Subject: Small camera quadcopter for next season

Dear design team,

We sell toys to supermarket chains, which reopen prices with us every year. For next season we need a mini quadcopter with a camera, for children from eight up, and expect to sell 100,000 a year. It should look like a friendly one-eyed character, with the camera in the eye sending its picture to a phone by Wi-Fi. Our existing 2.4 GHz handset flies it.

To fit our gift box it must stay within 150 x 150 x 70 mm, with everything fitted. It may weigh 60 g at most. It must hover for 0.11 hours, about six and a half minutes, on one charge, drawing 10 W.

It has to use the battery pack and USB charger of our other toys: one 3.7 V, 380 mAh lithium pouch of 20 x 37 x 7.5 mm and 9.5 g, with its own protection and a two-pole BT2.0 plug on leads at one end. The pack is charged outside the craft. Under the toy rules a child mustn't reach it without a tool, and nothing small may come loose when it is opened. We'll submit the craft to EN 71-1 and EN 62115.

Children are rough. It must survive a hand pressing 30 N on its top, a thumb pressing 30 N on the eye, 15 N from a wall against an outer corner, and the pack's 20 N on whatever holds it in a fall. It will bump into walls in living rooms, and the propellers mustn't touch them.

Our maker is a toy moulder with a hand assembly line. Its moulds open in two halves, without slides, and the line doesn't solder. Our ceiling is 15 euros ex works, without handset and charger, and we must expect to give away two per cent a year after that.

Kind regards,
Purchasing, flying toys

# The design

**What the brief fixes**

The pack holds 3.7 V x 0.38 Ah = 1.41 Wh. Hovering at 10 W for 0.11 h takes 1.1 Wh, or 78% of it, so about a fifth stays in the cell. A craft of this class weighs about 47 g; I size the lift for 55 g, because small parts and wire tend to grow and the rings' high inner walls add 2 g. The hard loads are the 30 N on top, which reaches each of four feet as 7.5 N, and the thumb on the eye.

**Decisions**

1. **Four rotors in an X, with the eye looking out between two of them.** The shafts stand 52.5 mm from the middle, in rings of 62 mm. That makes 2 x (52.5 / 1.414 + 31) = 136 mm each way. The same rotors in a plus layout would measure 2 x (52.5 + 31) = 167 mm, over the box's 150, and one ring would stand in the picture. Filling the 150 mm would allow 57 mm propellers, but arms a tenth longer bend a third more. At 55 g the flight time is reached on paper without that, but not the 10 W.

2. **Geared brushed motors.** Brushless motors would need four three-phase controllers, which the price doesn't allow. A 7 x 16.5 mm coreless motor turns 58,000 rpm at 3.7 V, so it gives about 0.61 mN m per ampere.
   - Hover takes 0.67 mN m at each propeller. Driven directly, that is 1.11 A and 1.11² x 0.71 ohm = 0.87 W of resistive loss in each motor's branch. Through 14 and 23 teeth it is 0.67 A and 0.32 W.
   - Direct drive thus costs about 2 W more in all, before gear friction, and would use the whole pack in 0.11 h. The gears win.

3. **Lift at full throttle.** At 22,000 rpm each 52 mm propeller gives 0.22 N and takes 1.1 mN m. The four lift 0.88 N, or 1.6 times 55 g.
   - The motor then turns 22,000 x 23/14 = 36,100 rpm and must give 0.67 mN m. At 1.5 A it makes 0.91 mN m before friction.
   - The voltage needed is 2.30 V for speed, 1.5 x 0.71 = 1.07 V in the motor's branch and 6.4 x 0.09 = 0.58 V in cell, plug and power transistor: 3.95 V. At 3.7 V the craft still reaches 21,000 rpm and 1.5 times its weight.

4. **A rotor shaft beside the motor.** The 1.16 mm stainless shaft runs in two bought bronze bushes with 8 mm between their middles, in a thin tube 5.6 mm from the motor's axis. A head on its lower end carries the thrust into the lower bush. Knurls carry the torque, so nothing needs clocking. The pinion is nylon and the gear acetal, so that unlike plastics rub. The tooth load is only 1.1 / 3.45 = 0.32 N.

5. **One frame for rings, spokes, motor tubes and deck.** Four separate guards would add four joints and at least eight screws to the hand line. The frame is white PP, which bends where a stiffer plastic would crack. Solid rings would weigh about 25 mm² x 182 mm x 4 x 0.9 mg/mm³ = 16 g, a quarter of the limit, so they are cored from below to walls of about 1 mm and less. Three 0.7 mm ribs across each groove tie the ring's inner wall to the deck's edges and the battery bay.

6. **Rings that meet the wall first.** They reach 5 mm beyond the blade tips. The blades must clear the gear cases, so their tips run about 2 mm above the rings' crowns. If the rings ended there, a flat wall would reach the blades beyond about 40 degrees of tilt, and fingers would reach them from the side. So each ring's inner wall rises 4 mm further, past the tips, which adds about 2 g. It stands 1.3 mm outside the tips, and a 15 N push must not bend it into the blades. Fingers can still reach in from above, and from below between the spokes, so each ring also needs light grilles on both sides, the upper ones as separate parts; their mass and drag have to be worked out against lift and hover time.

7. **The pack drops out below.** The rings leave 12 mm between them at the rear, too little for a 20 mm pack. It lies in a bay closed by a ribbed door, which hooks over a sill at the front. One M2 screw at the rear is kept in the door by a clip. The cell's 20 N gives about 132 N mm in the door, and 132 x 2.3 / 17.4 mm⁴ = 17 MPa, against about 30 at PP's yield. Two foam strips press the pack onto the door. Glue doesn't hold on PP, so each strip has two lugs, which are pushed up through slots in the deck and spread above it. Stuck on the pack instead, the strips would be missing from every pack of another toy.

8. **An eye that can be pushed.** The white eye is part of a 15.8 mm radius ball, seated from inside in a red dome of 24.3 mm radius. The seat takes side loads. A push backward goes into the eye's two screws, and low on its face also into two buttresses on the deck, behind the lower rim. Its face looks up by 6 degrees for expression, while the camera inside looks level. Dome and eye are ABS for stiffness and gloss. The dome snaps on, with lips behind its rim so that a grip on it can't release the hooks.

9. **Cooling the camera.** The bought video board gives off 1 W under the roof of the dome. A black aluminium sheet of 16 cm², counting both faces, spreads it. Air enters through the deck's openings and leaves by five louvres at the rear. A rise of 30 K needs 1 / (0.0016 x 30) = 21 W/m²K, which takes moving air.

10. **Plugs instead of solder.** Each motor has a 2.5 A plug for its 1.5 A, small enough to drop through the motor's own tube. Its leads run up a slot, under the inboard spoke, where small ribs pinch them, and up through the deck. The pack's 9 A plug carries 6.4 A at peak. Its socket hangs on a pigtail held in a comb, so that a tug doesn't reach the board.

**How it is made**

- Frame, caps, propellers, belly cover and door: PP, injection moulded. Dome and eye: ABS. Window: tinted PC. Gears, pinions and TPE feet are moulded too. At 100,000 a year the tools pay, and every shape draws in two halves. The dome's eye opening is shut off between core and cavity.
- Shafts are headed from wire and knurled. The heat spreader is stamped and anodised. Foam pads are die cut.
- The FR4 flight board arrives with its parts, sockets, switch and pigtail soldered.
- Bought: motors, bushes, pack, camera, video board, screws, clip, nut and connectors.

**Putting it together**

1. Press in the bushes and snap in the feet.
2. Press pinions on the motors, drop each plug through its tube and push the motor home.
3. Lay the gears into mesh, press the shafts up into them and screw on the caps.
4. Pass the pigtail through the deck, screw down the board, lay the leads and plug them in.
5. Glue window and camera into the eye and screw it into the dome, then the video board with its spreader.
6. Plug in the camera with the dome beside the deck, and snap the dome on.
7. Push the foam strips' lugs up through the deck, press the nut into the belly cover and screw the cover on. Clip the screw into the door. Plug in the pack, lay it in and shut the door.
8. Push on the propellers, backing each shaft's head from below. Pips mark the clockwise propellers and their pods.

For service, with propeller and cap off, the shaft pushes out of its gear, which frees the motor.

**Check against the brief**

- Size: met, 136 x 136 x 60.5 mm within 150 x 150 x 70.
- Mass: not shown. 55 g is allowed for without grilles, under the limit of 60 g; to be weighed. That leaves 5 g for the grilles. The lift is 1.6 times the weight, or 1.5 times at 3.7 V. Grilles of 5 g would make that 1.5 and 1.4 times, before their drag.
- Hover for 0.11 h at 10 W: the time is met on paper at 55 g, with 83% of the charge; to be tested. The power is missed: taking 10 W at 53 g, hover needs about 10 x (55 / 53)^1.5 = 10.6 W, and at 60 g, with 5 g of grilles, 12.0 W and 94% of the charge, before their drag, so with grilles the time isn't shown. The 10 W stays missed unless the craft, with walls and grilles, weighs enough under 53 g to make up for that drag. The 57 mm propellers that the box allows would only raise those 53 g to about 56 g; that has to be worked out before release.
- Plug and tool-only access: met. The screw stays in the door; that the foam strips stay on the deck when packs are changed is to be tested.
- Pack and charger: size and plug met. A pack from another toy goes in as it is, since the foam strips are on the deck. That it gives 6.4 A at peak isn't shown; please confirm it for cell and protection circuit.
- Handset and Wi-Fi picture: provided for by a 2.4 GHz radio and the video board; to be tested.
- 30 N on top: to be tested. I expect the craft to sink about 5 mm, with 17 mm free under the door.
- 30 N on the eye and 15 N on a ring: to be tested, the ring also for its inner wall staying clear of the blades.
- 20 N from the pack: door met on paper, 17 MPa against about 30; cover and screws to be tested in a fall.
- Propellers off walls: met on paper against a flat wall when level, by 5 mm; not shown yet when tilted. At the steepest, about 72 degrees of tilt, the wall lies on the dome and a ring's rim. The rim stands 2 mm outside the blades and 0.4 mm above them, which leaves 2 x 0.31 + 0.4 x 0.95 = 1.0 mm. Shaft play, blade bow and the rim's bending come off that and aren't worked out yet; if they use it up, the rim must rise.
- EN 71-1 and EN 62115: to be tested, but not before the grilles are worked out. Keeping fingers out is missed: the blades, open to fingers above and below, are the main risk.
- Two-part moulds and no soldering on the line: met.
- Price: not costed, so neither the 15 euros nor the two per cent a year after is shown; the maker must quote. Brushed motors, the one-piece frame, stock connectors and screws that cut their own threads serve it.

Weak spots: only a press fit keeps each propeller on, and I expect about 6 N of grip at the loose end of its tolerance. That stays open: PP creeps, so aged propellers must be pull-tested, and a groove added to the seat if they slip. Laying eight motor leads is hand work. A craft left switched on while standing still will run its camera hotter than in flight: in still air, at about 10 W/m²K, the spreader rises 1 / (0.0016 x 10) = 62 K. The firmware must time the video board out on the ground, or the spreader must grow.

The model below has no grilles yet, and they hold up its release.

design.py (build123d, millimetres) builds the pieces and their assembly, and ends with product, the parts list, where each made piece names the folder of its shop programs. Its other words: bodies: what moves as one, the first standing still; joins: how the copies of a body hold; joints: a tree, each at 0 in the pose drawn; holds_by: the pair that keeps a setting, or hand, or load; stops: copies that meet at the end of a range; couples: gears, screws, belts and cables; cables: drawn only; order: each copy with the way it comes from, and how far; show: about six seconds of the product at work; yearly: how many are made in a year; spec: the ratings, loads, sizes and flows of such a product; turn: leaves its place by turning; drives: what moves each axis; balances: it walks, flies, swims or balances; tolerances: datums, sizes and fits that matter, by piece. Part 1 of 2:

FILE: design.py
"""Mini camera quadcopter: four geared rotors in ring guards round a dome with one eye. The eye looks along -y."""
import math

from build123d import *


WALL = 0.8  # PP mouldings
SHELL = 0.9  # ABS mouldings
GLUE_PLAY = 0.06
DRAFT = 1.0
LEAD_IN = 0.3

# Rotors. A pod's own x points away from the craft's middle.
ARM = 52.5
ARM_ANGLES = (-45, 225, 135, 45)  # front left, front right, rear right, rear left
CLOCKWISE = (True, False, True, False)
BLADE_ANGLE_CW, BLADE_ANGLE_CCW = 227, 73

# Ring guards
RING_Z, RING_H = 28.4, 8.0
RING_OUT, RING_LAND, RING_EDGE, RING_IN = 31.0, 28.2, 27.25, 27.0
RING_TOP, RING_BOTTOM = RING_Z + RING_H / 2, RING_Z - RING_H / 2
GROOVE_IN, GROOVE_OUT, GROOVE_TOP = 27.85, 29.95, 31.6  # the rings are cored from below
SKIRT_Z = 26.0  # lower edge of the rings' outer wall
RIM_IN, RIM_OUT, RIM_H = 27.3, 28.05, 4.0  # a thin rim carries each ring's inner wall up past the blade tips
TIE_T, TIE_DRAFT, TIE_ANGLE, TIE_REACH = 0.7, 0.5, 37, 13.0  # three ribs across each groove tie the ring's inner wall to two bridges and the bay

# Spokes
SPOKE_ANGLE = 60
SPOKE_W, ARM_SPOKE_W, SPOKE_H = 2.7, 3.1, 2.8
SPOKE_Z, SPOKE_RISE, SPOKE_KNEE = 24.4, 2.5, 14.0
SPOKE_BEVEL, SPOKE_CREST = 0.6, 0.6
SPOKE_GROOVE, LEAD_SLOT = 1.1, 1.5
LEAD_GRIPS, LEAD_GAP, GRIP_R = (13, 23), 1.0, 0.4  # ribs that pinch the motor's leads in their channel

# Gears: module 0.3, 20 degrees, with the long teeth of moulded gears. The shifts leave 0.09 of backlash, and the contact ratio is 1.6;
# a pod moulded 0.1 short still runs free, and one 0.1 long keeps 1.2 with the shaft's float and blunt tips
MODULE, PINION_TEETH, GEAR_TEETH, PINION_SHIFT, GEAR_SHIFT = 0.3, 14, 23, 0.3, -0.55
CENTRES, PINION_D, GEAR_D, ROOT_PLAY, TOOTH_LEAD_IN = 5.6, 5.05, 7.5, 0.15, 0.4
GEAR_Z, GEAR_H, GEAR_HUB_D = 23.6, 3.6, 2.6
GEAR_FACE_Z, GEAR_FACE, GEAR_RIM_D, GEAR_WEB = 0.6, 2.6, 4.6, 1.0
PINION_Z, PINION_H, PINION_BORE = 24.2, 4.0, 0.97

# Pods
CASE_R, CASE_Z, CASE_TOP = 5.0, 20.7, 27.7
TUBE_R, TUBE_Z, TUBE_FLOOR = 4.45, 4.6, 1.4
WINDOW_W = 3.4
PLUG_WINDOW_W, PLUG_WINDOW_TOP, FOOT_HUB_R = 3.8, 8.5, 1.7  # the floor is open under the motor's leads, and passes their plug
BORE_RIBS, BORE_RIB_W, LEDGE_R, LEDGE_W, LEDGE_H = 4, 0.5, 2.8, 1.2, 1.0  # the motor stands on a ledge at each rib
QUILL_D, QUILL_Z, QUILL_TOP, QUILL_BORE = 3.4, 13.6, 23.4, 1.6
SOCKET_D, SOCKET_Z, SOCKET_TOP, SOCKET_BLEND = 3.4, 20.4, 25.4, 1.2
PEGS = ((6.25, 0), (-4.7, 5.7), (-4.7, -5.7))
PEG_D, PEG_TOP = 2.2, 28.5
PEG_Z, PIN_D, PIN_L, PEG_PLAY = 25.0, 1.6, 2.0, 0.2  # the outer peg ends in a dowel, the other two take screws
POD_SCREW_D, POD_SCREW_L, POD_HEAD_D, POD_HEAD_H, POD_SCREW_Z = 1.0, 6.0, 1.9, 0.8, 21.4
CAP_TOP, CAP_ROUND, CAP_HOLE = 29.5, 1.3, 2.0
VENT_D, VENT_CIRCLE = 1.2, 3.6
FINGER_W, FINGER_T, FINGER_SPAN = 1.6, 0.8, 6.3  # hold the motor down
FOOT_D = 3.3
FOOT_NECK_D, FOOT_BARB_D, FOOT_BARB_H = 2.0, 2.8, 0.9

# 716 coreless motor, gripped by four straight crush ribs in the pod's drafted tube
MOTOR_D, MOTOR_L, MOTOR_SHAFT_D, MOTOR_SHAFT_L, MOTOR_GRIP = 7.0, 16.5, 1.0, 4.0, 0.1
MOTOR_Z = TUBE_Z + TUBE_FLOOR + LEDGE_H
MOTOR_TOP = MOTOR_Z + MOTOR_L
TERMINAL_R = 2.3  # where the leads leave its end cap

# Propeller shaft in two 1.2 x 2 x 2 bushes. Its upper end steps down to a straight knurl, whose crests stand 0.02 proud and pass the bushes.
# The knurl carries the torque, and the press fit alone keeps the propeller on
BUSH_BORE, BUSH_D, BUSH_L, BUSH_PROUD, BUSH_PRESS = 1.2, 2.0, 2.0, 0.1, 0.06
SHAFT_D, SEAT_D, SEAT_Z, GEAR_PRESS, PROP_PRESS = 1.16, 1.0, 24.2, 0.05, 0.05
PROP_BAND, GEAR_BAND, PINION_BAND, BUSH_BAND = 0.03, 0.04, 0.03, 0.045  # each way, on the moulded press seats, so that the widest still grips
SHAFT_HEAD_D, SHAFT_HEAD_H, SHAFT_TOP = 2.0, 0.6, 34.3
SHAFT_LIFT = 0.2  # until the head carries the thrust into the lower bush
SHAFT_Z = QUILL_Z - BUSH_PROUD - SHAFT_LIFT

# Propellers
PROP_R, PROP_Z, PROP_TOP = 26.0, 29.9, 36.7
HUB_NECK_D, HUB_D, HUB_BELT_Z, HUB_CROWN_D, HUB_DIMPLE_D, HUB_DIMPLE = 4.2, 4.9, 34.3, 2.7, 2.0, 1.4
BLADES, TIP_ROUND = 3, 2.7
PIP_D, PIP_H, POD_PIP = 1.3, 0.3, (2.4, 2.2)  # pips under the clockwise blades and under their pods tell the hands apart
BLADE_EDGE, BLADE_CAMBER = 0.4, 0.04  # the blade's section
BLADE_ROWS = (  # radius, leading y and z, trailing y and z, thickness
    (1.3, 1.3, 35.0, -1.1, 33.7, 0.9),
    (4.1, 2.0, 34.9, -2.2, 33.1, 0.9),
    (6.9, 2.5, 34.9, -4.2, 32.4, 0.8),
    (9.7, 2.8, 34.9, -5.1, 32.1, 0.8),
    (12.5, 3.0, 35.0, -4.7, 32.4, 0.7),
    (15.3, 3.1, 35.1, -4.1, 32.9, 0.7),
    (18.1, 3.1, 35.2, -3.6, 33.4, 0.7),
    (20.9, 2.9, 35.3, -3.1, 33.9, 0.7),
    (23.7, 2.5, 35.4, -2.6, 34.4, 0.7),
    (26.5, 1.9, 35.5, -2.1, 34.9, 0.7),
)

# Deck
DECK_Z = 30.6
DECK_UNDER = DECK_Z - WALL
BRIDGE_OUT, BRIDGE_R, BRIDGE_ROUND = 32.0, 20.0, 2.6  # hollow-curved bridges at both sides and the rear
LIP_Y, LIP_R, LIP_ANGLE, LIP_TOP, LIP_Z = 31.1, 20.0, 18, 29.3, 27.1  # the thin lip at the front
NOSE_W, NOSE_Y = 9.6, 29.7
COVE_IN, COVE_OUT, COVE_TOP, COVE_R, BROW_ANGLE = 29.1, 32.9, 31.9, 7.0, 20  # the blends from the rings down to the deck

# Screws 1.4 x 4 for plastics
SCREW_D, SCREW_L, SCREW_HEAD_D, SCREW_HEAD_H = 1.4, 4.0, 2.7, 1.15
PILOT_SHARE, PILOT_L, BOSS_D, CLEAR_D = 0.8, 3.8, 3.0, 1.6

# Battery bay, belly cover and door
BAY_W, BAY_L, BAY_Z, BELLY_Z = 22.6, 48.4, 24.4, 19.3
POST_X, POST_Y, NOSE_BOSS_Y, REAR_BOSS_Y = 13.3, 7.5, 27.6, 28.4
POSTS = [(sx * POST_X, sy * POST_Y) for sx in (1, -1) for sy in (1, -1)]
BELLY_SCREWS = [(0, -NOSE_BOSS_Y), (0, REAR_BOSS_Y), (POST_X, POST_Y), (-POST_X, POST_Y)]
GUSSET_X, GUSSET_L, GUSSET_H = 2.4, 4.0, 2.6  # under the nose
BATTERY_W, BATTERY_L, BATTERY_H, BATTERY_Y = 20.0, 37.0, 7.5, 1.2  # 752035 pouch cell with its protection board, leads forward
DOOR_T, DOOR_PLAY, DOOR_SWING, SILL, TONGUE_W, TONGUE_LAP = 1.0, 0.15, 25, 2.7, 12.0, 2.5
DOOR_RIBS, DOOR_RIB_H, DOOR_RIB_RUN = (2.7, 7.2), 2.2, 4.0  # 20 N on the cell bow the door by 1 mm, at 17 MPa
BATTERY_Z, BATTERY_PLAY, STOP_W = BELLY_Z + DOOR_T, 0.5, 2.0
SILL_Y = WALL + SILL - BAY_L / 2
PAD_W, PAD_L, PAD_H, PAD_CORNER, PAD_X = 4.0, 20.0, 3.0, 1.0, 6.8  # two strips, squeezed by a third between cell and deck
LUG_Y, LUG_L, LUG_BARB, LUG_H = 6.0, 2.0, 0.6, 1.2  # two lugs on each strip snap through the deck

# The door's screw: M2 x 5, kept in the door by a DIN 6799 1.5 clip, into an ISO 4032 nut in the belly cover
DOOR_SCREW, DOOR_BOSS_D, DOOR_SEAT_D, DOOR_SEAT_H = (0, 23.3), 6.2, 4.8, 0.6
DOOR_SCREW_D, DOOR_SCREW_L, DOOR_SCREW_PITCH, DOOR_HEAD_D, DOOR_HEAD_H, DOOR_CLEAR_D = 2.0, 5.0, 0.4, 4.0, 1.6, 2.2
CLIP_GROOVE_D, CLIP_D, CLIP_T, CLIP_PLAY, CLIP_ROOM = 1.5, 4.0, 0.4, 0.1, 0.7
NUT_AF, NUT_H, NUT_PRESS = 4.0, 1.6, 0.05
DOOR_SCREW_Z, CLIP_Z, NUT_Z = BELLY_Z - DOOR_SEAT_H, BATTERY_Z + CLIP_PLAY, BATTERY_Z + CLIP_ROOM + WALL

# The battery's connector is on a pigtail. It lies in a hump of the deck, with room for the cell to swell by a tenth, and falls out of the bay with it
POWER_LEAD_D, POWER_BEND, POWER_RISE, TAB_X = 1.6, 4.8, 6.4, 7.3  # 22 AWG silicone wire
PAIR_Y, PAIR_Z, HUMP_W, HUMP_PLAY, HUMP_RAMP = 1.2, 30.4, 7.0, 0.3, 5.0
PIGTAIL_Y, PIGTAIL_PITCH, PIGTAIL_GRIP, COMB_L, COMB_TOP = 18.2, 2.2, 1.4, 3.8, 33.0  # a comb pinches the pigtail under the board
PASSAGE_W, PASSAGE_L = 6.6, 4.0  # passes the socket

# Openings in the deck, which also let the cooling air in
LEAD_HOLE, LEAD_HOLE_D = (14.5, 11.8), 5.6  # passes a motor's plug
LEAD_RISE = (14.6, 13.2)  # where the leads climb past the board's corner

# Dome
DOME_R, DOME_Z = 24.3, 36.2
CHIN_Y, CHIN_OUT, CHIN_LAND, CHIN_TOP = -5.0, 26.0, 0.6, 34.0
SKIRT_DRAFT = 0.6
SEAM = 0.1
EYE_LAND, EYE_LAND_ANGLE, LAND_END, LAND_RUN_OUT = 0.5, 20, (5.0, 32.5), 18  # the blunt edge of the eye's opening runs out into the chin
LOUVRES, LOUVRE_W, LOUVRE_PITCH, LOUVRE_TOP = 5, 1.4, 3.0, 50.0  # at the rear, from the eye's height up: the cooling air leaves here
HOOK_ANGLE, HOOK_W, HOOK_Z, HOOK_TIP_Z, HOOK_BARB, HOOK_PLAY = 18, 7.2, 25.3, 23.7, 0.5, 0.15
BACKING_AT, BACKING_ANGLE, BACKING_TOP = 15, 9, 32.4  # lips inside the rim, so that a grip on the dome can't press its hooks in

# Eye. Its own origin is the middle of the ball.
EYE_R, EYE_Y, EYE_Z, GAZE = 15.8, -12.0, 41.5, 6
EYE_TILT = math.degrees(math.atan2(EYE_Z - DOME_Z, -EYE_Y))
EYE_WALL, EYE_RIM, EYE_FLAT_Z = 1.0, 4.2, 30.8
FACE, FACE_STEP, FACE_RAMP, FACE_RINGS = 11.4, 0.2, 0.55, (9.7, 8.7)
IRIS_OUT, IRIS_IN, IRIS_TOP, IRIS_RIBS, IRIS_RIB_W, IRIS_RIB_H = 6.6, 4.3, 10.5, 32, 0.7, 0.2  # the fine rays behind the window
PUPIL_D, PUPIL_SEAT, PUPIL_EDGE, PUPIL_TOP, PUPIL_WALL, LENS_RING_D = 15.4, 9.8, 10.8, 13.2, 1.0, 5.2
BUTTRESS_X, BUTTRESS_L, BUTTRESS_T, BUTTRESS_TOP = 7.2, 3.6, 1.0, 32.6  # on the deck, behind the eye's lower rim
EAR_X, EAR_Y, EAR_TOP = 16.8, -8.6, 46.0
EAR_OUTLINE = ((11.8, -8.5), (15.0, -2.7), (18.6, 2.5), (18.6, 5.1), (14.4, 5.1), (12.2, -1.0))

# Camera head and video board
CAMERA_W, CAMERA_BASE, BARREL_D, BARREL_L = 8.5, 2.5, 8.0, 3.4
CAMERA_Y = EYE_Y - 7.5
CAMERA_Z = EYE_Z + IRIS_TOP * math.sin(math.radians(GAZE))
VIDEO_W, VIDEO_L, VIDEO_Y, VIDEO_TOP, VIDEO_SCREW_X = 26.0, 12.0, 3.0, 51.5, 10.8
VIDEO_TAB, DOWEL_D, DOWEL_L, DOWEL_Y = 3.0, 1.2, 1.8, -3.6  # the tab carries its chip aerial; two dowels locate the board and hold it for its screws

# Heat spreader, taped to the video board's back: its 16 cm2 shed the board's 1 W at about 30 K over the dome's air
SPREADER_T, SPREADER_FRONT, SPREADER_REAR, SPREADER_CORNER = 0.3, -12.0, 7.0, 1.5
WING_L, WING_W, WING_ROOT, WING_ANGLE, WING_R = 12.0, 22.0, 1.0, 50, 0.6

# Flight board and what is plugged into it
BOARD_Z, BOARD_T = 34.0, 0.8
BOARD_TOP, VIDEO_UNDER = BOARD_Z + BOARD_T, VIDEO_TOP - SPREADER_T - BOARD_T
BOARD_X, BOARD_Y, BOARD_CORNER, TAIL_W, TAIL_Y = 16.5, 17.0, 7.0, 9.0, 21.0
PICO_PITCH, PICO_PIN_D, PICO_D, PICO_H, PICO_PLUG_H = 1.25, 0.4, 3.2, 4.2, 3.9  # Molex PicoBlade 53047 and 51021, without their solder tails
EZ_PITCH, EZ_L, EZ_W, EZ_H, EZ_FLOOR, EZ_PLUG_H = 1.2, 4.5, 4.2, 1.4, 0.3, 1.25  # Molex Pico-EZmate 78171 and 78172, without their solder tails
BT_PITCH, BT_PIN_D, BT_W, BT_D, BT_H, BT_PLUG_H = 2.0, 1.0, 5.9, 3.6, 7.0, 11.0  # BT2.0 battery connector
SOCKET_WALL, SOCKET_FLOOR, PLUG_GRIP = 0.4, 1.2, 0.04
PAIR_L, HUMP_TOP = SOCKET_FLOOR + BT_PLUG_H, PAIR_Z + BT_D / 2 + HUMP_PLAY + WALL
MOTOR_SOCKET, CAMERA_SOCKET = (7.6, 13.7), (0, -14.2)
SWITCH_X, SWITCH_W, SWITCH_L, SWITCH_H, KNOB, KNOB_L, SWITCH_TRAVEL = 14.0, 4.4, 8.7, 4.7, 2.0, 6.0, 2.0  # SS12D07VG6
BAROMETER, BARO_PAD = (-13.0, 0), 6.0
AERIAL, AERIAL_D, AERIAL_Z, FORK = (10.0, -4.7), 1.0, 37.8, (19.5, 5.0)  # a fork on the deck holds the radio's aerial
FORK_TOP = AERIAL_Z + AERIAL_D
SPRUE, SPRUE_POST_D, SPRUE_HOLE_D = (0, -10.2), 2.2, 2.8  # the frame's sprue is cut off on a post that stands free in a hole of the board
LEAD_D = 0.6  # 30 AWG

UP = (Align.CENTER, Align.CENTER, Align.MIN)
DOWN = (Align.CENTER, Align.CENTER, Align.MAX)
PODS = [Rot(0, 0, a) * Pos(ARM, 0, 0) for a in ARM_ANGLES]


def slope(length, angle=DRAFT):
    return length * math.tan(math.radians(angle))


def polar(r, angle):
    return r * math.cos(math.radians(angle)), r * math.sin(math.radians(angle))


def turned(points, axis=Axis.Z):
    """A body of revolution from (radius, height) corners."""
    with BuildPart() as body:
        with BuildSketch(Plane.XZ):
            Polygon(*points, align=None)
        revolve(axis=axis)
    return body.part


def pod_outline(z, inset=0.0):
    """The gear case in plan: a round end for the gear, a smaller one for the motor."""
    big, small = CASE_R - inset, TUBE_R - inset
    angle = 90 + math.degrees(math.asin((big - small) / CENTRES))
    (ax, ay), (bx, by) = polar(big, angle), polar(small, angle)
    with BuildSketch(Plane.XY.offset(z)) as outline:
        with BuildLine():
            ThreePointArc((ax, -ay), (big, 0), (ax, ay))
            Line((ax, ay), (bx - CENTRES, by))
            ThreePointArc((bx - CENTRES, by), (-CENTRES - small, 0), (bx - CENTRES, -by))
            Line((bx - CENTRES, -by), (ax, -ay))
        make_face()
    return outline.sketch.face()


def pod_body(rows):
    """The gear case's outline through (height, inset) rows."""
    return Solid.make_loft([pod_outline(*row).outer_wire() for row in rows], ruled=True)


def ring_body(play=0.0):
    crest = SPOKE_Z + SPOKE_RISE + SPOKE_CREST
    with BuildPart() as ring:
        with BuildSketch(Plane.XZ):
            with BuildLine():
                Polyline((RING_LAND + play, RING_TOP + play), (RING_EDGE, RING_TOP + play), (RING_IN, crest), (RING_EDGE, RING_BOTTOM), (RING_LAND + play, RING_BOTTOM))
                ThreePointArc((RING_LAND + play, RING_BOTTOM), (RING_OUT + play, RING_Z), (RING_LAND + play, RING_TOP + play))
            make_face()
        revolve(axis=Axis.Z)
    return ring.part


def ring_cove(play=0.0):
    head, toe = (COVE_IN, COVE_TOP + play), (COVE_OUT, DECK_Z + play)
    with BuildPart() as cove:
        with BuildSketch(Plane.XZ):
            with BuildLine():
                RadiusArc(toe, head, COVE_R)
                Polyline(head, (COVE_IN, DECK_UNDER), (COVE_OUT, DECK_UNDER), toe)
            make_face()
        revolve(axis=Axis.Z)
    return cove.part


def ring_groove():
    """The core under a ring; it leaves a rib standing where each bridge meets the ring."""
    with BuildPart() as groove:
        with BuildSketch(Plane.XZ):
            with BuildLine():
                shoulder, crown = (GROOVE_OUT - 0.05, GROOVE_TOP - 1.8), (GROOVE_IN + 0.15, GROOVE_TOP)
                Polyline(crown, (GROOVE_IN, RING_BOTTOM - 1), (RING_OUT, RING_BOTTOM - 1), (RING_OUT, SKIRT_Z), (GROOVE_OUT, SKIRT_Z), shoulder)
                RadiusArc(shoulder, crown, -3.4)
            make_face()
        revolve(axis=Axis.Z)
        with BuildSketch(Plane.XY.offset(SKIRT_Z)):
            with PolarLocations(RING_IN, 2, 180 - TIE_ANGLE, 4 * TIE_ANGLE):
                Rectangle(RING_OUT - RING_IN, TIE_T, align=(Align.MIN, Align.CENTER))
        extrude(amount=RING_TOP - SKIRT_Z, taper=-TIE_DRAFT, mode=Mode.SUBTRACT)
    return groove.part


def bay_tie():
    """A rib on +x that carries an end wall of the bay on into a ring's inner wall. Its top slopes inside the ring's crown."""
    corner = lambda x, side, z: (x, side * (TIE_T / 2 + slope(z - BAY_Z, TIE_DRAFT)), z)
    section = lambda x, top: Wire.make_polygon([corner(x, -1, BAY_Z), corner(x, 1, BAY_Z), corner(x, 1, top), corner(x, -1, top)])
    return Solid.make_loft([section(BAY_W / 2 - TIE_T, GROOVE_TOP - WALL / 2), section(TIE_REACH, GROOVE_TOP + WALL / 2)], ruled=True)


def spoke_lift(x):
    """A spoke runs level to the knee, then rises to the ring."""
    return SPOKE_RISE * max(x - SPOKE_KNEE, 0) / (RING_IN - SPOKE_KNEE)


def spoke_run(section, start, end):
    """A section (y, z) run along a spoke."""
    return Solid.make_loft([Wire.make_polygon([(x, y, SPOKE_Z + spoke_lift(x) + z) for y, z in section]) for x in (start, SPOKE_KNEE, end)], ruled=True)


def spoke(width, start):
    half = [(width / 2 - 0.05, 0), (width / 2, SPOKE_CREST), (width / 2 - 0.05, SPOKE_H - SPOKE_BEVEL), (width / 2 - SPOKE_BEVEL, SPOKE_H)]
    return spoke_run(half + [(-y, z) for y, z in reversed(half)], start, RING_IN + 0.5)


def spoke_channel(width, start, end, below=1.0):
    roof = SPOKE_H - WALL
    return spoke_run([(width / 2 + slope(below), -below), (width / 2 - slope(roof), roof), (slope(roof) - width / 2, roof), (-width / 2 - slope(below), -below)], start, end)


def motor_bore(play=0.0):
    """The drafted room round the motor, up to the gear room's floor."""
    floor, mouth, r = TUBE_Z + TUBE_FLOOR - play, CASE_Z + WALL, TUBE_R - WALL + play
    return turned([(0, floor), (r - slope(mouth - floor, 0.55), floor), (r, mouth), (0, mouth)])


def bore_rib(top):
    """A crush rib that grips the motor's can, with a lead-in at its top."""
    floor, crest = TUBE_Z + TUBE_FLOOR - 0.1, (MOTOR_D - MOTOR_GRIP) / 2
    section = lambda z, r, w: Wire.make_polygon([(r, -w / 2, z), (crest + 0.3, -w / 2 - 0.3, z), (crest + 0.3, w / 2 + 0.3, z), (r, w / 2, z)])
    return Solid.make_loft([section(floor, crest, BORE_RIB_W + 0.1), section(top - 1, crest, BORE_RIB_W - 0.3), section(top - 0.1, crest + 0.25, BORE_RIB_W - 0.3)], ruled=True)


def socket_blend():
    """Two coves that run a peg's socket, which stands on the origin, into the pod's wall on its -x side."""
    r, wall = SOCKET_D / 2 - 0.06, 0.4 - SOCKET_D / 2
    with BuildPart() as blend:
        with BuildSketch(Plane.XY.offset(CASE_Z + 0.1)):
            with BuildLine():
                RadiusArc((0, r), (wall, r + SOCKET_BLEND / 2), SOCKET_BLEND + 0.6)
                Polyline((wall, r + SOCKET_BLEND / 2), (wall - 0.9, r + 0.1), (wall - 0.9, 0), (0, 0), (0, r))
            make_face()
            mirror(about=Plane.XZ)
        extrude(amount=SOCKET_TOP - CASE_Z - 0.1, taper=-0.55)
    return blend.part


def make_guard():
    """One ring with its three spokes and its pod; the frame has four."""
    part_z = SPOKE_Z + SPOKE_CREST
    with BuildPart() as guard:
        add(pod_body([(CASE_Z, 0.06), (part_z, 0), (CASE_TOP, 0.04)]))
        with Locations((-CENTRES, 0)):
            add(turned([(0, TUBE_Z), (TUBE_R - 0.6, TUBE_Z), (TUBE_R - 0.22, TUBE_Z + 0.4), (TUBE_R - 0.08, CASE_Z + 0.1), (0, CASE_Z + 0.1)]))
        with Locations(*[(x, y, SOCKET_Z) for x, y in PEGS]):
            Cone(SOCKET_D / 2 - 0.05, SOCKET_D / 2, SOCKET_TOP - SOCKET_Z, align=UP)
        with Locations(*[Pos(x, y) * Rot(0, 0, math.copysign(96, y)) for x, y in PEGS[1:]]):
            add(socket_blend())
        add(ring_body())
        rim_top, rim_draft = RING_TOP + RIM_H, slope(RIM_H, 0.6)
        add(turned([(RIM_IN, RING_TOP - 0.1), (RIM_OUT, RING_TOP - 0.1), (RIM_OUT - rim_draft, rim_top), (RIM_IN + rim_draft, rim_top)]))
        with PolarLocations(0, 2, -SPOKE_ANGLE, 4 * SPOKE_ANGLE):
            add(spoke(SPOKE_W, CASE_R - 1))
            add(spoke_channel(SPOKE_GROOVE, CASE_R + 0.2, RING_IN - 0.3), mode=Mode.SUBTRACT)
        add(spoke(ARM_SPOKE_W, CENTRES + TUBE_R - 1), rotation=(0, 0, 180))

        # Gear room, motor bore and the quill for the propeller shaft
        add(pod_body([(CASE_Z + WALL, WALL - 0.02), (CASE_TOP + 1, WALL - 0.09)]), mode=Mode.SUBTRACT)
        add(turned([(0, QUILL_Z), (QUILL_D / 2 - 0.05, QUILL_Z), (QUILL_D / 2 + 0.03, CASE_Z + 0.4), (QUILL_D / 2, QUILL_TOP), (0, QUILL_TOP)]))
        with Locations((-CENTRES, 0)):
            add(motor_bore(), mode=Mode.SUBTRACT)
            # The inboard ribs, which take the push of the mesh, run on past the can's top
            for start, top in ((-45, CASE_Z + WALL), (135, MOTOR_TOP + 1)):
                with PolarLocations(0, BORE_RIBS // 2, start, 180):
                    add(bore_rib(top))
            with PolarLocations(0, BORE_RIBS, 45):
                with Locations((LEDGE_R, 0, MOTOR_Z)):
                    Box(MOTOR_D / 2 + 0.3 - LEDGE_R, LEDGE_W, LEDGE_H + 0.2, align=(Align.MIN, Align.CENTER, Align.MAX))
        seat, depth, bore = (BUSH_D - BUSH_PRESS) / 2, BUSH_L - BUSH_PROUD, QUILL_BORE / 2
        add(turned([(0, QUILL_Z), (seat + 0.12, QUILL_Z), (seat, QUILL_Z + LEAD_IN), (seat, QUILL_Z + depth), (bore + 0.03, QUILL_Z + depth), (bore, (QUILL_Z + QUILL_TOP) / 2),
                    (bore + 0.03, QUILL_TOP - depth), (seat, QUILL_TOP - depth), (seat, QUILL_TOP - LEAD_IN), (seat + 0.12, QUILL_TOP), (0, QUILL_TOP)]), mode=Mode.SUBTRACT)

        # Sockets for the cap's dowel and its two screwed pegs
        pin, peg, head, shank = (PIN_D + PEG_PLAY) / 2, (PEG_D + PEG_PLAY) / 2 - 0.04, POD_HEAD_D / 2 + 0.05, POD_SCREW_D / 2 + 0.08
        with Locations(PEGS[0]):
            add(turned([(0, CASE_Z + WALL), (pin - 0.05, CASE_Z + WALL), (pin, SOCKET_TOP - LEAD_IN), (pin + 0.15, SOCKET_TOP), (0, SOCKET_TOP)]), mode=Mode.SUBTRACT)
        with Locations(*PEGS[1:]):
            add(turned([(0, SOCKET_Z), (head, SOCKET_Z), (head, POD_SCREW_Z), (shank + 0.04, POD_SCREW_Z), (shank, PEG_Z), (peg, PEG_Z), (peg + 0.05, SOCKET_TOP),
                        (0, SOCKET_TOP)]), mode=Mode.SUBTRACT)

        # Hole for the foot, cooling slot, and the way of the motor's plug and leads
        with Locations((-CENTRES, 0, TUBE_Z)):
            Cylinder(FOOT_NECK_D / 2, TUBE_FLOOR, align=UP, mode=Mode.SUBTRACT)
        with BuildSketch(Plane.XY.offset(TUBE_Z).shift_origin((-CENTRES, 0, TUBE_Z))):
            Circle(LEDGE_R - 0.02)
            Circle(FOOT_HUB_R, mode=Mode.SUBTRACT)
            split(bisect_by=Plane.YZ.offset(LEAD_D), keep=Keep.BOTTOM)
        extrude(amount=TUBE_FLOOR, mode=Mode.SUBTRACT)
        for start, reach, width, top in ((2.95, 2, WINDOW_W, QUILL_Z), (-FOOT_HUB_R - 0.05, -3, PLUG_WINDOW_W, PLUG_WINDOW_TOP)):
            with BuildSketch(Plane.YZ.offset(start - CENTRES)):
                Polygon((-width / 2, TUBE_Z - 1), (width / 2, TUBE_Z - 1), (width / 2 - 0.12, top), (0.12 - width / 2, top), align=None)
            extrude(amount=reach, mode=Mode.SUBTRACT)
        with BuildSketch(Plane.YZ.offset(-CENTRES - 3)):
            top = SPOKE_Z + SPOKE_H - WALL
            Polygon((-LEAD_SLOT / 2 - 0.2, TUBE_Z), (LEAD_SLOT / 2 + 0.2, TUBE_Z), (LEAD_SLOT / 2 + 0.02, top), (-LEAD_SLOT / 2 - 0.02, top), align=None)
        extrude(amount=-1.6, mode=Mode.SUBTRACT)
        add(spoke_channel(LEAD_SLOT, CENTRES + TUBE_R, GROOVE_IN + 0.5, below=4), rotation=(0, 0, 180), mode=Mode.SUBTRACT)
        for x in LEAD_GRIPS:
            with Locations((-x, 0, SPOKE_Z + spoke_lift(x) + LEAD_IN)):
                with GridLocations(0, LEAD_GAP + 2 * GRIP_R, 1, 2):
                    Cone(GRIP_R - 0.02, GRIP_R + 0.02, SPOKE_H - WALL - 0.1, align=UP)
    return guard.part


def bridge_hollow(inset, low):
    """What lies outside a bridge, about the middle of its curve."""
    run, rise = polar(BRIDGE_ROUND - inset, 90 - BROW_ANGLE)
    brow = (BRIDGE_R + BRIDGE_ROUND - run, DECK_Z - BRIDGE_ROUND + rise)
    edge = (brow[0] + slope(RING_TOP - brow[1], 90 - BROW_ANGLE), RING_TOP)
    with BuildPart() as hollow:
        with BuildSketch(Plane.XZ):
            with BuildLine():
                if inset:
                    crest, foot = (BRIDGE_R + inset + 0.2, DECK_Z - BRIDGE_ROUND), (BRIDGE_R + inset + 0.1, low)
                    Line(foot, crest)
                else:
                    crest, foot = (BRIDGE_R, DECK_Z - BRIDGE_ROUND), (BRIDGE_R + 0.35, low)
                    RadiusArc(foot, crest, 6)
                RadiusArc(crest, brow, BRIDGE_ROUND - inset)
                Polyline(brow, edge, (0, RING_TOP), (0, low), foot)
            make_face()
        revolve(axis=Axis.Z)
    return hollow.part


def lip_hollow(inset, low):
    """What lies outside the front lip, about the middle of its curve."""
    brow = (LIP_R + 0.9, LIP_TOP - inset)
    edge = (brow[0] + slope(RING_TOP - brow[1], 90 - LIP_ANGLE), RING_TOP)
    with BuildPart() as hollow:
        with BuildSketch(Plane.XZ):
            with BuildLine():
                if inset:
                    Polyline((0, low), (LIP_R + inset, low), brow)
                else:
                    Polyline((0, low), (LIP_R + 2, low), (LIP_R + 2, LIP_Z), (LIP_R + 0.3, LIP_Z))
                    ThreePointArc((LIP_R + 0.3, LIP_Z), (LIP_R, DECK_Z - BRIDGE_ROUND), brow)
                Polyline(brow, edge, (0, RING_TOP), (0, low))
            make_face()
        revolve(axis=Axis.Z)
    return hollow.part


def deck_body(inset=0.0):
    """The deck between the rings, down to its open underside; with an inset, the room under it."""
    span, low, top = ARM / math.sqrt(2), SKIRT_Z - 3 * bool(inset), DECK_Z - inset
    with BuildPart() as deck:
        with BuildSketch(Plane.XY.offset(low)):
            Rectangle(2 * span, 2 * span)
            with PolarLocations(ARM, 4, 45):
                Circle(RING_LAND + 0.5, mode=Mode.SUBTRACT)
        extrude(amount=top - low)
        if not inset:
            with Locations(*PODS):
                add(ring_cove())
            Box(2 * span, 2 * span, RING_TOP, align=UP, mode=Mode.INTERSECT)
        with PolarLocations(BRIDGE_OUT + BRIDGE_R, 3, 0, 270):
            add(bridge_hollow(inset, low), mode=Mode.SUBTRACT)
        with Locations((0, -LIP_Y - LIP_R)):
            add(lip_hollow(inset, low), mode=Mode.SUBTRACT)
    return deck.part


def hook_sector(points, spread=HOOK_ANGLE):
    """A section (radius, height) swept a little way round, centred on +x."""
    with BuildPart() as sector:
        with BuildSketch(Plane.XZ.rotated((0, 0, -spread / 2))):
            Polygon(*points, align=None)
        revolve(axis=Axis.Z, revolution_arc=spread)
    return sector.part


def skirt_r(z):
    """The dome's outer radius under its widest sphere section."""
    return DOME_R + slope(DOME_Z - z, SKIRT_DRAFT)


def boss(z0, z1):
    """A screw boss from its root z0 to its face z1."""
    return turned([(0, z0), (BOSS_D / 2 + slope(abs(z1 - z0), 0.6), z0), (BOSS_D / 2, z1), (0, z1)])


def pilot(face, way, depth=PILOT_L, d=SCREW_D):
    """The hole for a thread-forming screw, from its face upward (way 1) or downward (-1)."""
    r = round(PILOT_SHARE * d, 1) / 2
    return turned([(0, face), (d / 2, face), (r, face + way * LEAD_IN), (r - slope(depth, 0.55), face + way * depth), (0, face + way * depth)])


def hump(inset=0.0):
    """The deck's hump over the battery's connector, with a ramp for the leads at each end; with an inset, the room in it."""
    out, top = WALL - inset, HUMP_TOP - inset
    front, rear, half = PAIR_Y - PAIR_L - 0.4 - out / 4, PAIR_Y + 0.4 + out / 4, HUMP_W / 2 + out
    low = DECK_UNDER + (-0.1 if inset else 0.1)
    run = HUMP_RAMP * (top - low) / (HUMP_TOP - DECK_Z)
    section = lambda z, reach, w: Wire.make_polygon([(-w, front - reach, z), (w, front - reach, z), (w, rear + reach, z), (-w, rear + reach, z)])
    return Solid.make_loft([section(low, run, half + slope(top - low, 3)), section(top, 0, half)], ruled=True)


def make_frame():
    with BuildPart() as frame:
        with Locations(*PODS):
            add(make_guard())
        add(deck_body())
        add(deck_body(WALL), mode=Mode.SUBTRACT)
        with Locations(*PODS):
            add(ring_groove(), mode=Mode.SUBTRACT)

        # Upper half of the battery bay, the nose, and the bosses for the belly cover
        with BuildPart(mode=Mode.PRIVATE) as ribs:
            height = DECK_Z + 0.5 - BAY_Z
            with BuildSketch(Plane.XY.offset(BAY_Z)):
                RectangleRounded(BAY_W, BAY_L, 0.6)
            extrude(amount=height, taper=-0.5)
            with BuildSketch(Plane.XY.offset(BAY_Z)):
                with Locations((0, -NOSE_Y)):
                    RectangleRounded(NOSE_W, NOSE_Y - BAY_L / 2 + 1, 0.9, align=(Align.CENTER, Align.MIN))
                with Locations((0, POST_Y)):
                    Rectangle(2 * POST_X, WALL - 0.1)
            extrude(amount=height, taper=-0.5)
            with BuildSketch(Plane.XY.offset(BAY_Z)):
                Rectangle(BAY_W - 2 * WALL + 0.1, BAY_L - 2 * WALL + 0.1)
                with Locations((0, WALL - NOSE_Y)):
                    Rectangle(NOSE_W - 2 * WALL, NOSE_Y - WALL - BAY_L / 2, align=(Align.CENTER, Align.MIN))
            extrude(amount=height, taper=0.5, mode=Mode.SUBTRACT)
            with Locations(*BELLY_SCREWS):
                add(boss(BAY_Z + height, BAY_Z))
            add(deck_body(WALL / 2) + [pod * ring_body(-0.3) for pod in PODS], mode=Mode.INTERSECT)
        add(ribs.part)
        with GridLocations(0, BAY_L - WALL, 1, 2):
            with PolarLocations(0, 2):
                add(bay_tie())

        # Posts for the flight board
        with Locations(*POSTS):
            add(boss(DECK_Z - 0.1, BOARD_Z))
            add(pilot(BOARD_Z, -1), mode=Mode.SUBTRACT)
        with Locations(*BELLY_SCREWS):
            add(pilot(BAY_Z, 1, PILOT_L + 1), mode=Mode.SUBTRACT)

        # Hump for the battery's connector, and the post that takes the sprue
        add(hump())
        add(hump(WALL), mode=Mode.SUBTRACT)
        with Locations((*SPRUE, HUMP_TOP)):
            Cone(SPRUE_POST_D / 2 + slope(FORK_TOP - HUMP_TOP, 0.6), SPRUE_POST_D / 2, FORK_TOP - HUMP_TOP, align=UP)

        # Comb for the pigtail, with two rests that take a tug on it off the board
        mouth = PIGTAIL_Y + 0.2
        with BuildSketch(Plane.XY.offset(DECK_Z)):
            with Locations((0, mouth)):
                Rectangle(PIGTAIL_PITCH + PIGTAIL_GRIP + 2 * WALL, COMB_L + WALL, align=(Align.CENTER, Align.MAX))
            with Locations((0, mouth - WALL)):
                Rectangle(PASSAGE_W + 2 * WALL + 0.1, PASSAGE_L + WALL, align=(Align.CENTER, Align.MIN))
        extrude(amount=COMB_TOP - DECK_Z, taper=0.6)
        with BuildSketch(Plane.XY.offset(COMB_TOP)):
            with Locations((0, PIGTAIL_Y + 1)):
                with GridLocations(PASSAGE_W + WALL + 0.05, 0, 2, 1):
                    Rectangle(WALL - 0.06, 3)
        extrude(amount=BOARD_Z - COMB_TOP, taper=0.6)
        with BuildSketch(Plane.XY.offset(DECK_UNDER)):
            with Locations((0, mouth)):
                Rectangle(PASSAGE_W - 0.06, PASSAGE_L + 0.1, align=(Align.CENTER, Align.MIN))
                with GridLocations(PIGTAIL_PITCH, 0, 2, 1):
                    Rectangle(PIGTAIL_GRIP - 0.03, COMB_L, align=(Align.CENTER, Align.MAX))
        extrude(amount=COMB_TOP - DECK_UNDER, taper=-0.6, mode=Mode.SUBTRACT)

        # Fork for the aerial
        with BuildSketch(Plane.XY.offset(DECK_Z)):
            with Locations(FORK):
                Rectangle(AERIAL_D + 2 * WALL + 0.2, WALL + 0.2)
        extrude(amount=FORK_TOP - DECK_Z, taper=0.6)
        with Locations((*FORK, AERIAL_Z - AERIAL_D / 2)):
            Box(AERIAL_D - 0.1, 2, 2 * AERIAL_D, align=UP, mode=Mode.SUBTRACT)

        with Locations(*[pod * Pos(POD_PIP[0], side * POD_PIP[1], CASE_Z) for pod, cw in zip(PODS, CLOCKWISE) if cw for side in (1, -1)]):
            Cone(PIP_D / 2 - 0.15, PIP_D / 2, PIP_H, align=DOWN)

        # Catches and slots for the dome's hooks, and lips behind its rim
        face = skirt_r(HOOK_Z) + 0.02
        with PolarLocations(0, 2):
            add(hook_sector([(face + 0.05, HOOK_Z + HOOK_PLAY), (face + WALL, HOOK_Z + HOOK_PLAY), (face + WALL + 0.05, DECK_UNDER),
                             (face, DECK_UNDER)], HOOK_ANGLE + 3))
            add(hook_sector([(face - 1.8, DECK_UNDER), (face, DECK_UNDER), (face, DECK_Z + 0.1), (face - 1.8, DECK_Z + 0.1)], HOOK_ANGLE + 1), mode=Mode.SUBTRACT)
        rim = skirt_r(DECK_Z) - SHELL - HOOK_PLAY
        backing = hook_sector([(rim - WALL, DECK_Z - 0.1), (rim, DECK_Z - 0.1), (rim - 0.02, BACKING_TOP - LEAD_IN), (rim - LEAD_IN, BACKING_TOP), (rim - WALL + 0.03, BACKING_TOP)],
                              BACKING_ANGLE)
        for side in (1, -1):
            with PolarLocations(0, 2, side * BACKING_AT):
                add(backing)

        # Buttresses that take a push on the eye
        behind_rim = lambda z: EYE_Y - (EYE_RIM - HOOK_PLAY) / math.cos(math.radians(EYE_TILT)) + slope(z - EYE_Z, EYE_TILT)
        toe, crest = behind_rim(DECK_Z), behind_rim(BUTTRESS_TOP)
        with BuildSketch(*[Plane.YZ.offset(sx * BUTTRESS_X) for sx in (1, -1)]):
            Polygon((toe, DECK_Z), (toe + BUTTRESS_L, DECK_Z), (crest + WALL, BUTTRESS_TOP), (crest, BUTTRESS_TOP), align=None)
        extrude(amount=BUTTRESS_T / 2, both=True)

        # Openings for the motor leads, the switch, the lamps and the foam strips' lugs
        with BuildSketch(Plane.XY.offset(DECK_UNDER - 0.2)):
            with GridLocations(2 * LEAD_HOLE[0], 2 * LEAD_HOLE[1], 2, 2):
                Circle(LEAD_HOLE_D / 2)
            with GridLocations(2 * SWITCH_X, 0, 2, 1):
                RectangleRounded(SWITCH_W + 0.6, SWITCH_L + 0.8, 0.5)
            with Locations((0, BATTERY_Y)):
                with GridLocations(2 * PAD_X, 2 * LUG_Y, 2, 2):
                    Rectangle(PAD_W, LUG_L)
        extrude(amount=COVE_TOP - DECK_UNDER, mode=Mode.SUBTRACT)
    return frame.part


def make_gear_cap():
    with BuildPart() as cap:
        add(pod_body([(CASE_TOP, 0.04), (CAP_TOP, 0.11)]))
        fillet(cap.edges().group_by(Axis.Z)[-1], CAP_ROUND)
        pin_end, peg = SOCKET_TOP - PIN_L, [(PEG_D / 2, CASE_TOP), (PEG_D / 2 - 0.02, PEG_TOP), (0, PEG_TOP)]
        with Locations(PEGS[0]):
            add(turned([(0, pin_end), (PIN_D / 2 - 0.2, pin_end), (PIN_D / 2, pin_end + LEAD_IN), (PIN_D / 2, SOCKET_TOP), (PEG_D / 2 - 0.04, SOCKET_TOP), *peg]))
        with Locations(*PEGS[1:]):
            add(turned([(0, PEG_Z), (PEG_D / 2 - 0.04, PEG_Z), *peg]))
        with BuildSketch(Plane.XY.offset(CASE_TOP)):
            for x, y in PEGS:
                with Locations(Pos(x, y) * Rot(0, 0, math.copysign(90, y) if y else 0) * Pos(-0.9, 0)):
                    Rectangle(1.8, PEG_D - 0.3)
        extrude(amount=PEG_TOP - CASE_TOP)
        add(pod_body([(CASE_TOP, WALL), (CAP_TOP - WALL, WALL + 0.5)]), mode=Mode.SUBTRACT)
        with BuildSketch(Plane.XY.offset(CAP_TOP)):
            Circle(CAP_HOLE / 2)
            with Locations((-CENTRES, 0)):
                with PolarLocations(VENT_CIRCLE / 2, 4):
                    Circle(VENT_D / 2)
        extrude(amount=-WALL, mode=Mode.SUBTRACT)
        with BuildSketch(Plane.XY.offset(CAP_TOP - WALL)):
            with Locations((-CENTRES, 0)):
                with GridLocations(0, FINGER_SPAN, 1, 2):
                    Rectangle(FINGER_W, FINGER_T)
        extrude(amount=MOTOR_TOP + 0.1 - CAP_TOP + WALL, taper=0.6)
        with Locations(*PEGS[1:]):
            add(pilot(PEG_Z, 1, POD_SCREW_Z + POD_SCREW_L + 0.5 - PEG_Z, POD_SCREW_D), mode=Mode.SUBTRACT)
    return cap.part


def make_foot():
    """Its shoulder bears under the tube's floor, and its barb snaps over it."""
    r, neck, barb_z = FOOT_D / 2, FOOT_NECK_D / 2, TUBE_Z + TUBE_FLOOR
    with BuildPart() as foot:
        with BuildSketch(Plane.XZ):
            with BuildLine():
                RadiusArc((0, 0), (r, r), -r)
                Polyline((r, r), (r, TUBE_Z), (neck, TUBE_Z), (neck, barb_z), (FOOT_BARB_D / 2, barb_z), (FOOT_BARB_D / 2, barb_z + 0.2),
                         (neck - 0.2, barb_z + FOOT_BARB_H), (0, barb_z + FOOT_BARB_H), (0, 0))
            make_face()
        revolve(axis=Axis.Z)
    return foot.part


def tooth_outline(teeth, shift, tip, root):
    """Involute teeth, the first one on +x."""
    pressure = math.radians(20)
    pitch = MODULE * teeth / 2
    base = pitch * math.cos(pressure)
    involute = lambda r: math.tan(a := math.acos(min(base / r, 1))) - a
    at_pitch = MODULE * (math.pi / 2 + 2 * shift * math.tan(pressure)) / (2 * pitch)
    half = lambda r: math.degrees(at_pitch + involute(pitch) - involute(r))
    flank = [base + (tip - base) * k for k in (0, 0.4, 1)]
    with BuildSketch() as outline:
        with BuildLine():
            for k in range(teeth):
                at, step = 360 * k / teeth, 360 / teeth
                for side in (-1, 1):
                    Line(polar(root, at + side * half(base)), polar(base, at + side * half(base)))
                    ThreePointArc(*[polar(r, at + side * half(r)) for r in flank])
                ThreePointArc(polar(tip, at - half(tip)), polar(tip, at), polar(tip, at + half(tip)))
                ThreePointArc(polar(root, at + half(base)), polar(root, at + step / 2), polar(root, at + step - half(base)))
        make_face()
    return outline.sketch


def tooth_lead_in(tip, root, end, way):
    """What is bevelled off the teeth at the end that slides into mesh; they run on upward (way 1) or downward (-1)."""
    return turned([(root - 0.1, end), (tip + 0.1, end), (tip + 0.1, end + way * TOOTH_LEAD_IN)])


def make_spur_gear():
    face_top, tip, root = GEAR_FACE_Z + GEAR_FACE, GEAR_D / 2, CENTRES - PINION_D / 2 - ROOT_PLAY
    with BuildPart() as gear:
        with BuildSketch(Plane.XY.offset(GEAR_FACE_Z)):
            add(tooth_outline(GEAR_TEETH, GEAR_SHIFT, tip, root))
        extrude(amount=GEAR_FACE)
        add(tooth_lead_in(tip, root, GEAR_FACE_Z, 1), mode=Mode.SUBTRACT)
        recess = (GEAR_FACE - GEAR_WEB) / 2
        for z in (GEAR_FACE_Z, face_top - recess):
            with Locations((0, 0, z)):
                Cylinder(GEAR_RIM_D / 2, recess, align=UP, mode=Mode.SUBTRACT)
        add(turned([(0, 0), (GEAR_HUB_D / 2 - 0.1, 0), (GEAR_HUB_D / 2, 0.4), (GEAR_HUB_D / 2 + 0.02, GEAR_H / 2), (GEAR_HUB_D / 2, GEAR_H), (0, GEAR_H)]))

        # The bore's step stops on the shaft's shoulder, which sets the end play
        mouth, seat, step = SHAFT_D / 2 + 0.04, (SEAT_D - GEAR_PRESS) / 2, SEAT_Z - GEAR_Z
        add(turned([(0, 0), (mouth + 0.15, 0), (mouth, LEAD_IN), (mouth, step), (seat, step), (seat, GEAR_H), (0, GEAR_H)]), mode=Mode.SUBTRACT)
    return gear.part


def blind_seat(d, depth):
    """A press seat with a lead-in below; the shaft's end stops on its floor."""
    return turned([(0, 0), (d / 2 + 0.15, 0), (d / 2, LEAD_IN), (d / 2, depth), (0, depth)])


def make_pinion():
    tip, root = PINION_D / 2, CENTRES - GEAR_D / 2 - ROOT_PLAY
    with BuildPart() as pinion:
        with BuildSketch():
            add(tooth_outline(PINION_TEETH, PINION_SHIFT, tip, root))
        extrude(amount=PINION_H)
        add(tooth_lead_in(tip, root, PINION_H, -1), mode=Mode.SUBTRACT)
        add(blind_seat(PINION_BORE, MOTOR_TOP + MOTOR_SHAFT_L - PINION_Z), mode=Mode.SUBTRACT)
    return pinion.part


def shaft_profile():
    """Head, journal, shoulder, seat and point, as (radius, height) corners."""
    head, journal, seat, shoulder, length = SHAFT_HEAD_D / 2, SHAFT_D / 2, SEAT_D / 2, SEAT_Z - SHAFT_Z, SHAFT_TOP - SHAFT_Z
    return [(0, -SHAFT_HEAD_H), (head - 0.2, -SHAFT_HEAD_H), (head, 0.2 - SHAFT_HEAD_H), (head, 0), (journal, 0), (journal, shoulder), (seat, shoulder),
            (seat, length - LEAD_IN), (seat - 0.15, length), (0, length)]


def make_propeller_shaft():
    with BuildPart() as shaft:
        add(turned(shaft_profile()))
    return shaft.part


def blade_line(row, hand, lift=0.0, reach=0.0):
    """Leading, middle and trailing point of a blade's camber line; reach carries it on past both edges."""
    x, lead_y, lead_z, trail_y, trail_z, _ = row
    chord, fall = lead_y - trail_y, lead_z - trail_z
    at = lambda s: Vector(x, hand * (lead_y - s * chord), lead_z - s * fall + 4 * BLADE_CAMBER * chord * s * (1 - s) + lift - PROP_Z)
    return at(-reach / chord), at(0.5), at(1 + reach / chord)


def blade(hand):
    sections = []
    for row in BLADE_ROWS:
        lead, middle, trail = blade_line(row, hand)
        edge, thick = Vector(0, 0, BLADE_EDGE / 2), Vector(0, 0, row[5] / 2 + 0.05)
        sections.append(Wire([Edge.make_three_point_arc(lead + edge, middle + thick, trail + edge), Edge.make_line(trail + edge, trail - edge),
                              Edge.make_three_point_arc(trail - edge, middle - thick, lead - edge), Edge.make_line(lead - edge, lead + edge)]))
    with BuildPart() as body:
        add(Solid.make_loft(sections))
        with BuildSketch():
            with Locations((PROP_R - TIP_ROUND, 0)):
                Rectangle(6, 10, align=(Align.MIN, Align.CENTER))
                Circle(TIP_ROUND, mode=Mode.SUBTRACT)
        extrude(amount=10, mode=Mode.SUBTRACT)
    return body.part


def propeller(hand):
    belt, top = HUB_BELT_Z - PROP_Z, PROP_TOP - PROP_Z
    with BuildPart() as prop:
        with BuildSketch(Plane.XZ):
            with BuildLine():
                neck = (HUB_NECK_D / 2 + 0.05, belt - 1.6)
                Polyline((0, 0), (HUB_NECK_D / 2, 0), neck)
                RadiusArc(neck, (HUB_D / 2, belt), -4.5)
                RadiusArc((HUB_D / 2, belt), (HUB_CROWN_D / 2, top), -3.3)
                Polyline((HUB_CROWN_D / 2, top), (HUB_DIMPLE_D / 2, top), (HUB_DIMPLE_D / 2 - 0.15, top - HUB_DIMPLE), (0, top - HUB_DIMPLE), (0, 0))
            make_face()
        revolve(axis=Axis.Z)
        with PolarLocations(0, BLADES):
            add(blade(hand))
            if hand < 0:
                with Locations(blade_line(BLADE_ROWS[2], hand)[1]):
                    Cone(PIP_D / 2 - 0.15, PIP_D / 2 + 0.15, BLADE_ROWS[2][5] / 2 + PIP_H, align=DOWN)
        add(blind_seat(SEAT_D - PROP_PRESS, SHAFT_TOP - PROP_Z), mode=Mode.SUBTRACT)
    return prop.part


def make_propeller_ccw():
    return propeller(1)


def make_propeller_cw():
    return propeller(-1)


def dome_body(inset=0.0, low=DECK_Z):
    r = DOME_R - inset
    with BuildPart() as body:
        with BuildSketch(Plane.XZ):
            with BuildLine():
                x, z = polar(r, SKIRT_DRAFT)
                RadiusArc((x, DOME_Z + z), (0, DOME_Z + r), -r)
                Polyline((0, DOME_Z + r), (0, low), (x + slope(DOME_Z + z - low, SKIRT_DRAFT), low), (x, DOME_Z + z))
            make_face()
        revolve(axis=Axis.Z)
    return body.part


def eye_land():
    """What is cut off where the ball seat would run out to a feather edge in the dome's outside."""
    apart, ball = math.hypot(EYE_Y, EYE_Z - DOME_Z), EYE_R + 0.03
    meeting = math.acos((DOME_R ** 2 - ball ** 2 - apart ** 2) / (2 * apart * ball))
    r, z = polar(ball, 90 - math.degrees(meeting + 1.75 * EYE_LAND / ball))
    with BuildPart() as land:
        cone = turned([(0, z), (r, z), (r + slope(EYE_R / 2, EYE_LAND_ANGLE), z + EYE_R / 2), (0, z + EYE_R / 2)])
        add(Pos(0, EYE_Y, EYE_Z) * Rot(90 - EYE_TILT, 0, 0) * cone)
        with BuildSketch(Plane.XZ):
            half = [LAND_END, (DOME_R, LAND_END[1] + slope(DOME_R - LAND_END[0], LAND_RUN_OUT)), (DOME_R, DOME_Z + DOME_R)]
            Polygon(*half, *[(-x, z) for x, z in reversed(half)], align=None)
        extrude(amount=2 * DOME_R, mode=Mode.INTERSECT)
    return land.part

def make_dome():
    ears = [(sx * EAR_X, EAR_Y) for sx in (1, -1)]
    video = [(sx * VIDEO_SCREW_X, VIDEO_Y) for sx in (1, -1)]
    with BuildPart() as dome:
        add(dome_body())
        chin = CHIN_OUT + CHIN_Y
        with Locations((0, CHIN_Y)):
            add(turned([(0, DECK_Z), (chin, DECK_Z), (chin - 0.05, DECK_Z + CHIN_LAND), (chin - 2.2, CHIN_TOP), (0, CHIN_TOP)]))
        add(dome_body(SHELL, DECK_Z - 1), mode=Mode.SUBTRACT)
        with Locations(*PODS):
            add(ring_body(SEAM), mode=Mode.SUBTRACT)
            add(ring_cove(SEAM), mode=Mode.SUBTRACT)

        # Bosses for the eye's ears and the video board, and the board's dowels
        with BuildPart(mode=Mode.PRIVATE) as bosses:
            for places, face in ((ears, EAR_TOP), (video, VIDEO_TOP)):
                with Locations(*places):
                    add(boss(DOME_Z + DOME_R, face))
            tip, r = VIDEO_TOP - DOWEL_L, DOWEL_D / 2
            with Locations(*[(x, y + DOWEL_Y) for x, y in video]):
                add(turned([(0, tip), (r - 0.2, tip), (r, tip + LEAD_IN), (r, VIDEO_TOP), (r + 0.1, DOME_Z + DOME_R), (0, DOME_Z + DOME_R)]))
            add(dome_body(SHELL / 2), mode=Mode.INTERSECT)
        add(bosses.part)
        with Locations(*ears):
            add(pilot(EAR_TOP, 1, PILOT_L - 0.15), mode=Mode.SUBTRACT)
        with Locations(*video):
            add(pilot(VIDEO_TOP, 1, PILOT_L + 0.9), mode=Mode.SUBTRACT)

        # Ball seat for the eye
        with Locations((0, EYE_Y, EYE_Z)):
            Sphere(EYE_R + 0.03, rotation=(90 - EYE_TILT, 0, 0), mode=Mode.SUBTRACT)
        add(eye_land(), mode=Mode.SUBTRACT)
        with Locations((0, EYE_Y, DECK_Z)):
            Cylinder(math.sqrt(EYE_R ** 2 - (EYE_Z - DECK_Z - EYE_LAND) ** 2), 2 * EYE_LAND, align=UP, mode=Mode.SUBTRACT)

        # Louvres behind the heat spreader
        with BuildSketch(Plane.XZ.offset(-DOME_R)):
            with Locations((0, EYE_Z)):
                with GridLocations(LOUVRE_PITCH, 0, LOUVRES, 1):
                    Trapezoid(LOUVRE_W + 0.1, LOUVRE_TOP - EYE_Z, 90 - DRAFT, align=(Align.CENTER, Align.MIN))
        extrude(amount=DOME_R / 3, mode=Mode.SUBTRACT)

        # Snap hooks
        out, inner = skirt_r(HOOK_Z), skirt_r(DECK_Z) - SHELL + 0.02
        with BuildPart(mode=Mode.PRIVATE) as hook:
            add(hook_sector([(inner, DECK_Z), (inner + 0.1, HOOK_TIP_Z), (out - 0.2, HOOK_TIP_Z), (out + HOOK_BARB, HOOK_Z - 0.3), (out + HOOK_BARB, HOOK_Z),
                             (out, HOOK_Z), (skirt_r(DECK_Z) - 0.02, DECK_Z)]))
            with BuildSketch(Plane.YZ):
                Polygon((-HOOK_W / 2, DECK_Z), (0.2 - HOOK_W / 2, HOOK_TIP_Z), (HOOK_W / 2 - 0.2, HOOK_TIP_Z), (HOOK_W / 2, DECK_Z), align=None)
            extrude(amount=2 * DOME_R, mode=Mode.INTERSECT)
        with PolarLocations(0, 2):
            add(hook.part)
    return dome.part


def eye_room():
    """The hollow of the eye, about an axis z that points forward."""
    r = EYE_R - EYE_WALL
    crown, floor, rim = IRIS_TOP - EYE_WALL - 0.1, PUPIL_SEAT - EYE_WALL, PUPIL_D / 2 + EYE_WALL
    behind_face = turned([(0, crown), (IRIS_IN, crown), (IRIS_OUT, floor), (rim - 0.2, floor), (rim + 0.3, PUPIL_EDGE - 0.75), (EYE_R, FACE), (EYE_R, EYE_R), (0, EYE_R)])
    with BuildPart() as room:
        with BuildSketch(Plane.XZ):
            with BuildLine():
                waist = polar(r, DRAFT)
                RadiusArc(waist, (0, r), -r)
                Polyline((0, r), (0, -8), (waist[0] + slope(8), -8), waist)
            make_face()
        revolve(axis=Axis.Z)
        add(behind_face, rotation=(-GAZE, 0, 0), mode=Mode.SUBTRACT)
    return Rot(90, 0, 0) * room.part


def iris_ray():
    """A ridge that runs down the iris's cone and dies away at both ends."""
    ridge = lambda share, h: Wire.make_polygon([(IRIS_IN + share * (IRIS_OUT - IRIS_IN), y, IRIS_TOP + share * (PUPIL_SEAT - IRIS_TOP) + z)
                                                for y, z in ((-IRIS_RIB_W / 2, h - 1.5 * IRIS_RIB_H), (IRIS_RIB_W / 2, h - 1.5 * IRIS_RIB_H), (0, h))])
    return Solid.make_loft([ridge(0.02, -0.05), ridge(0.15, IRIS_RIB_H), ridge(0.85, IRIS_RIB_H), ridge(0.98, -0.05)], ruled=True)
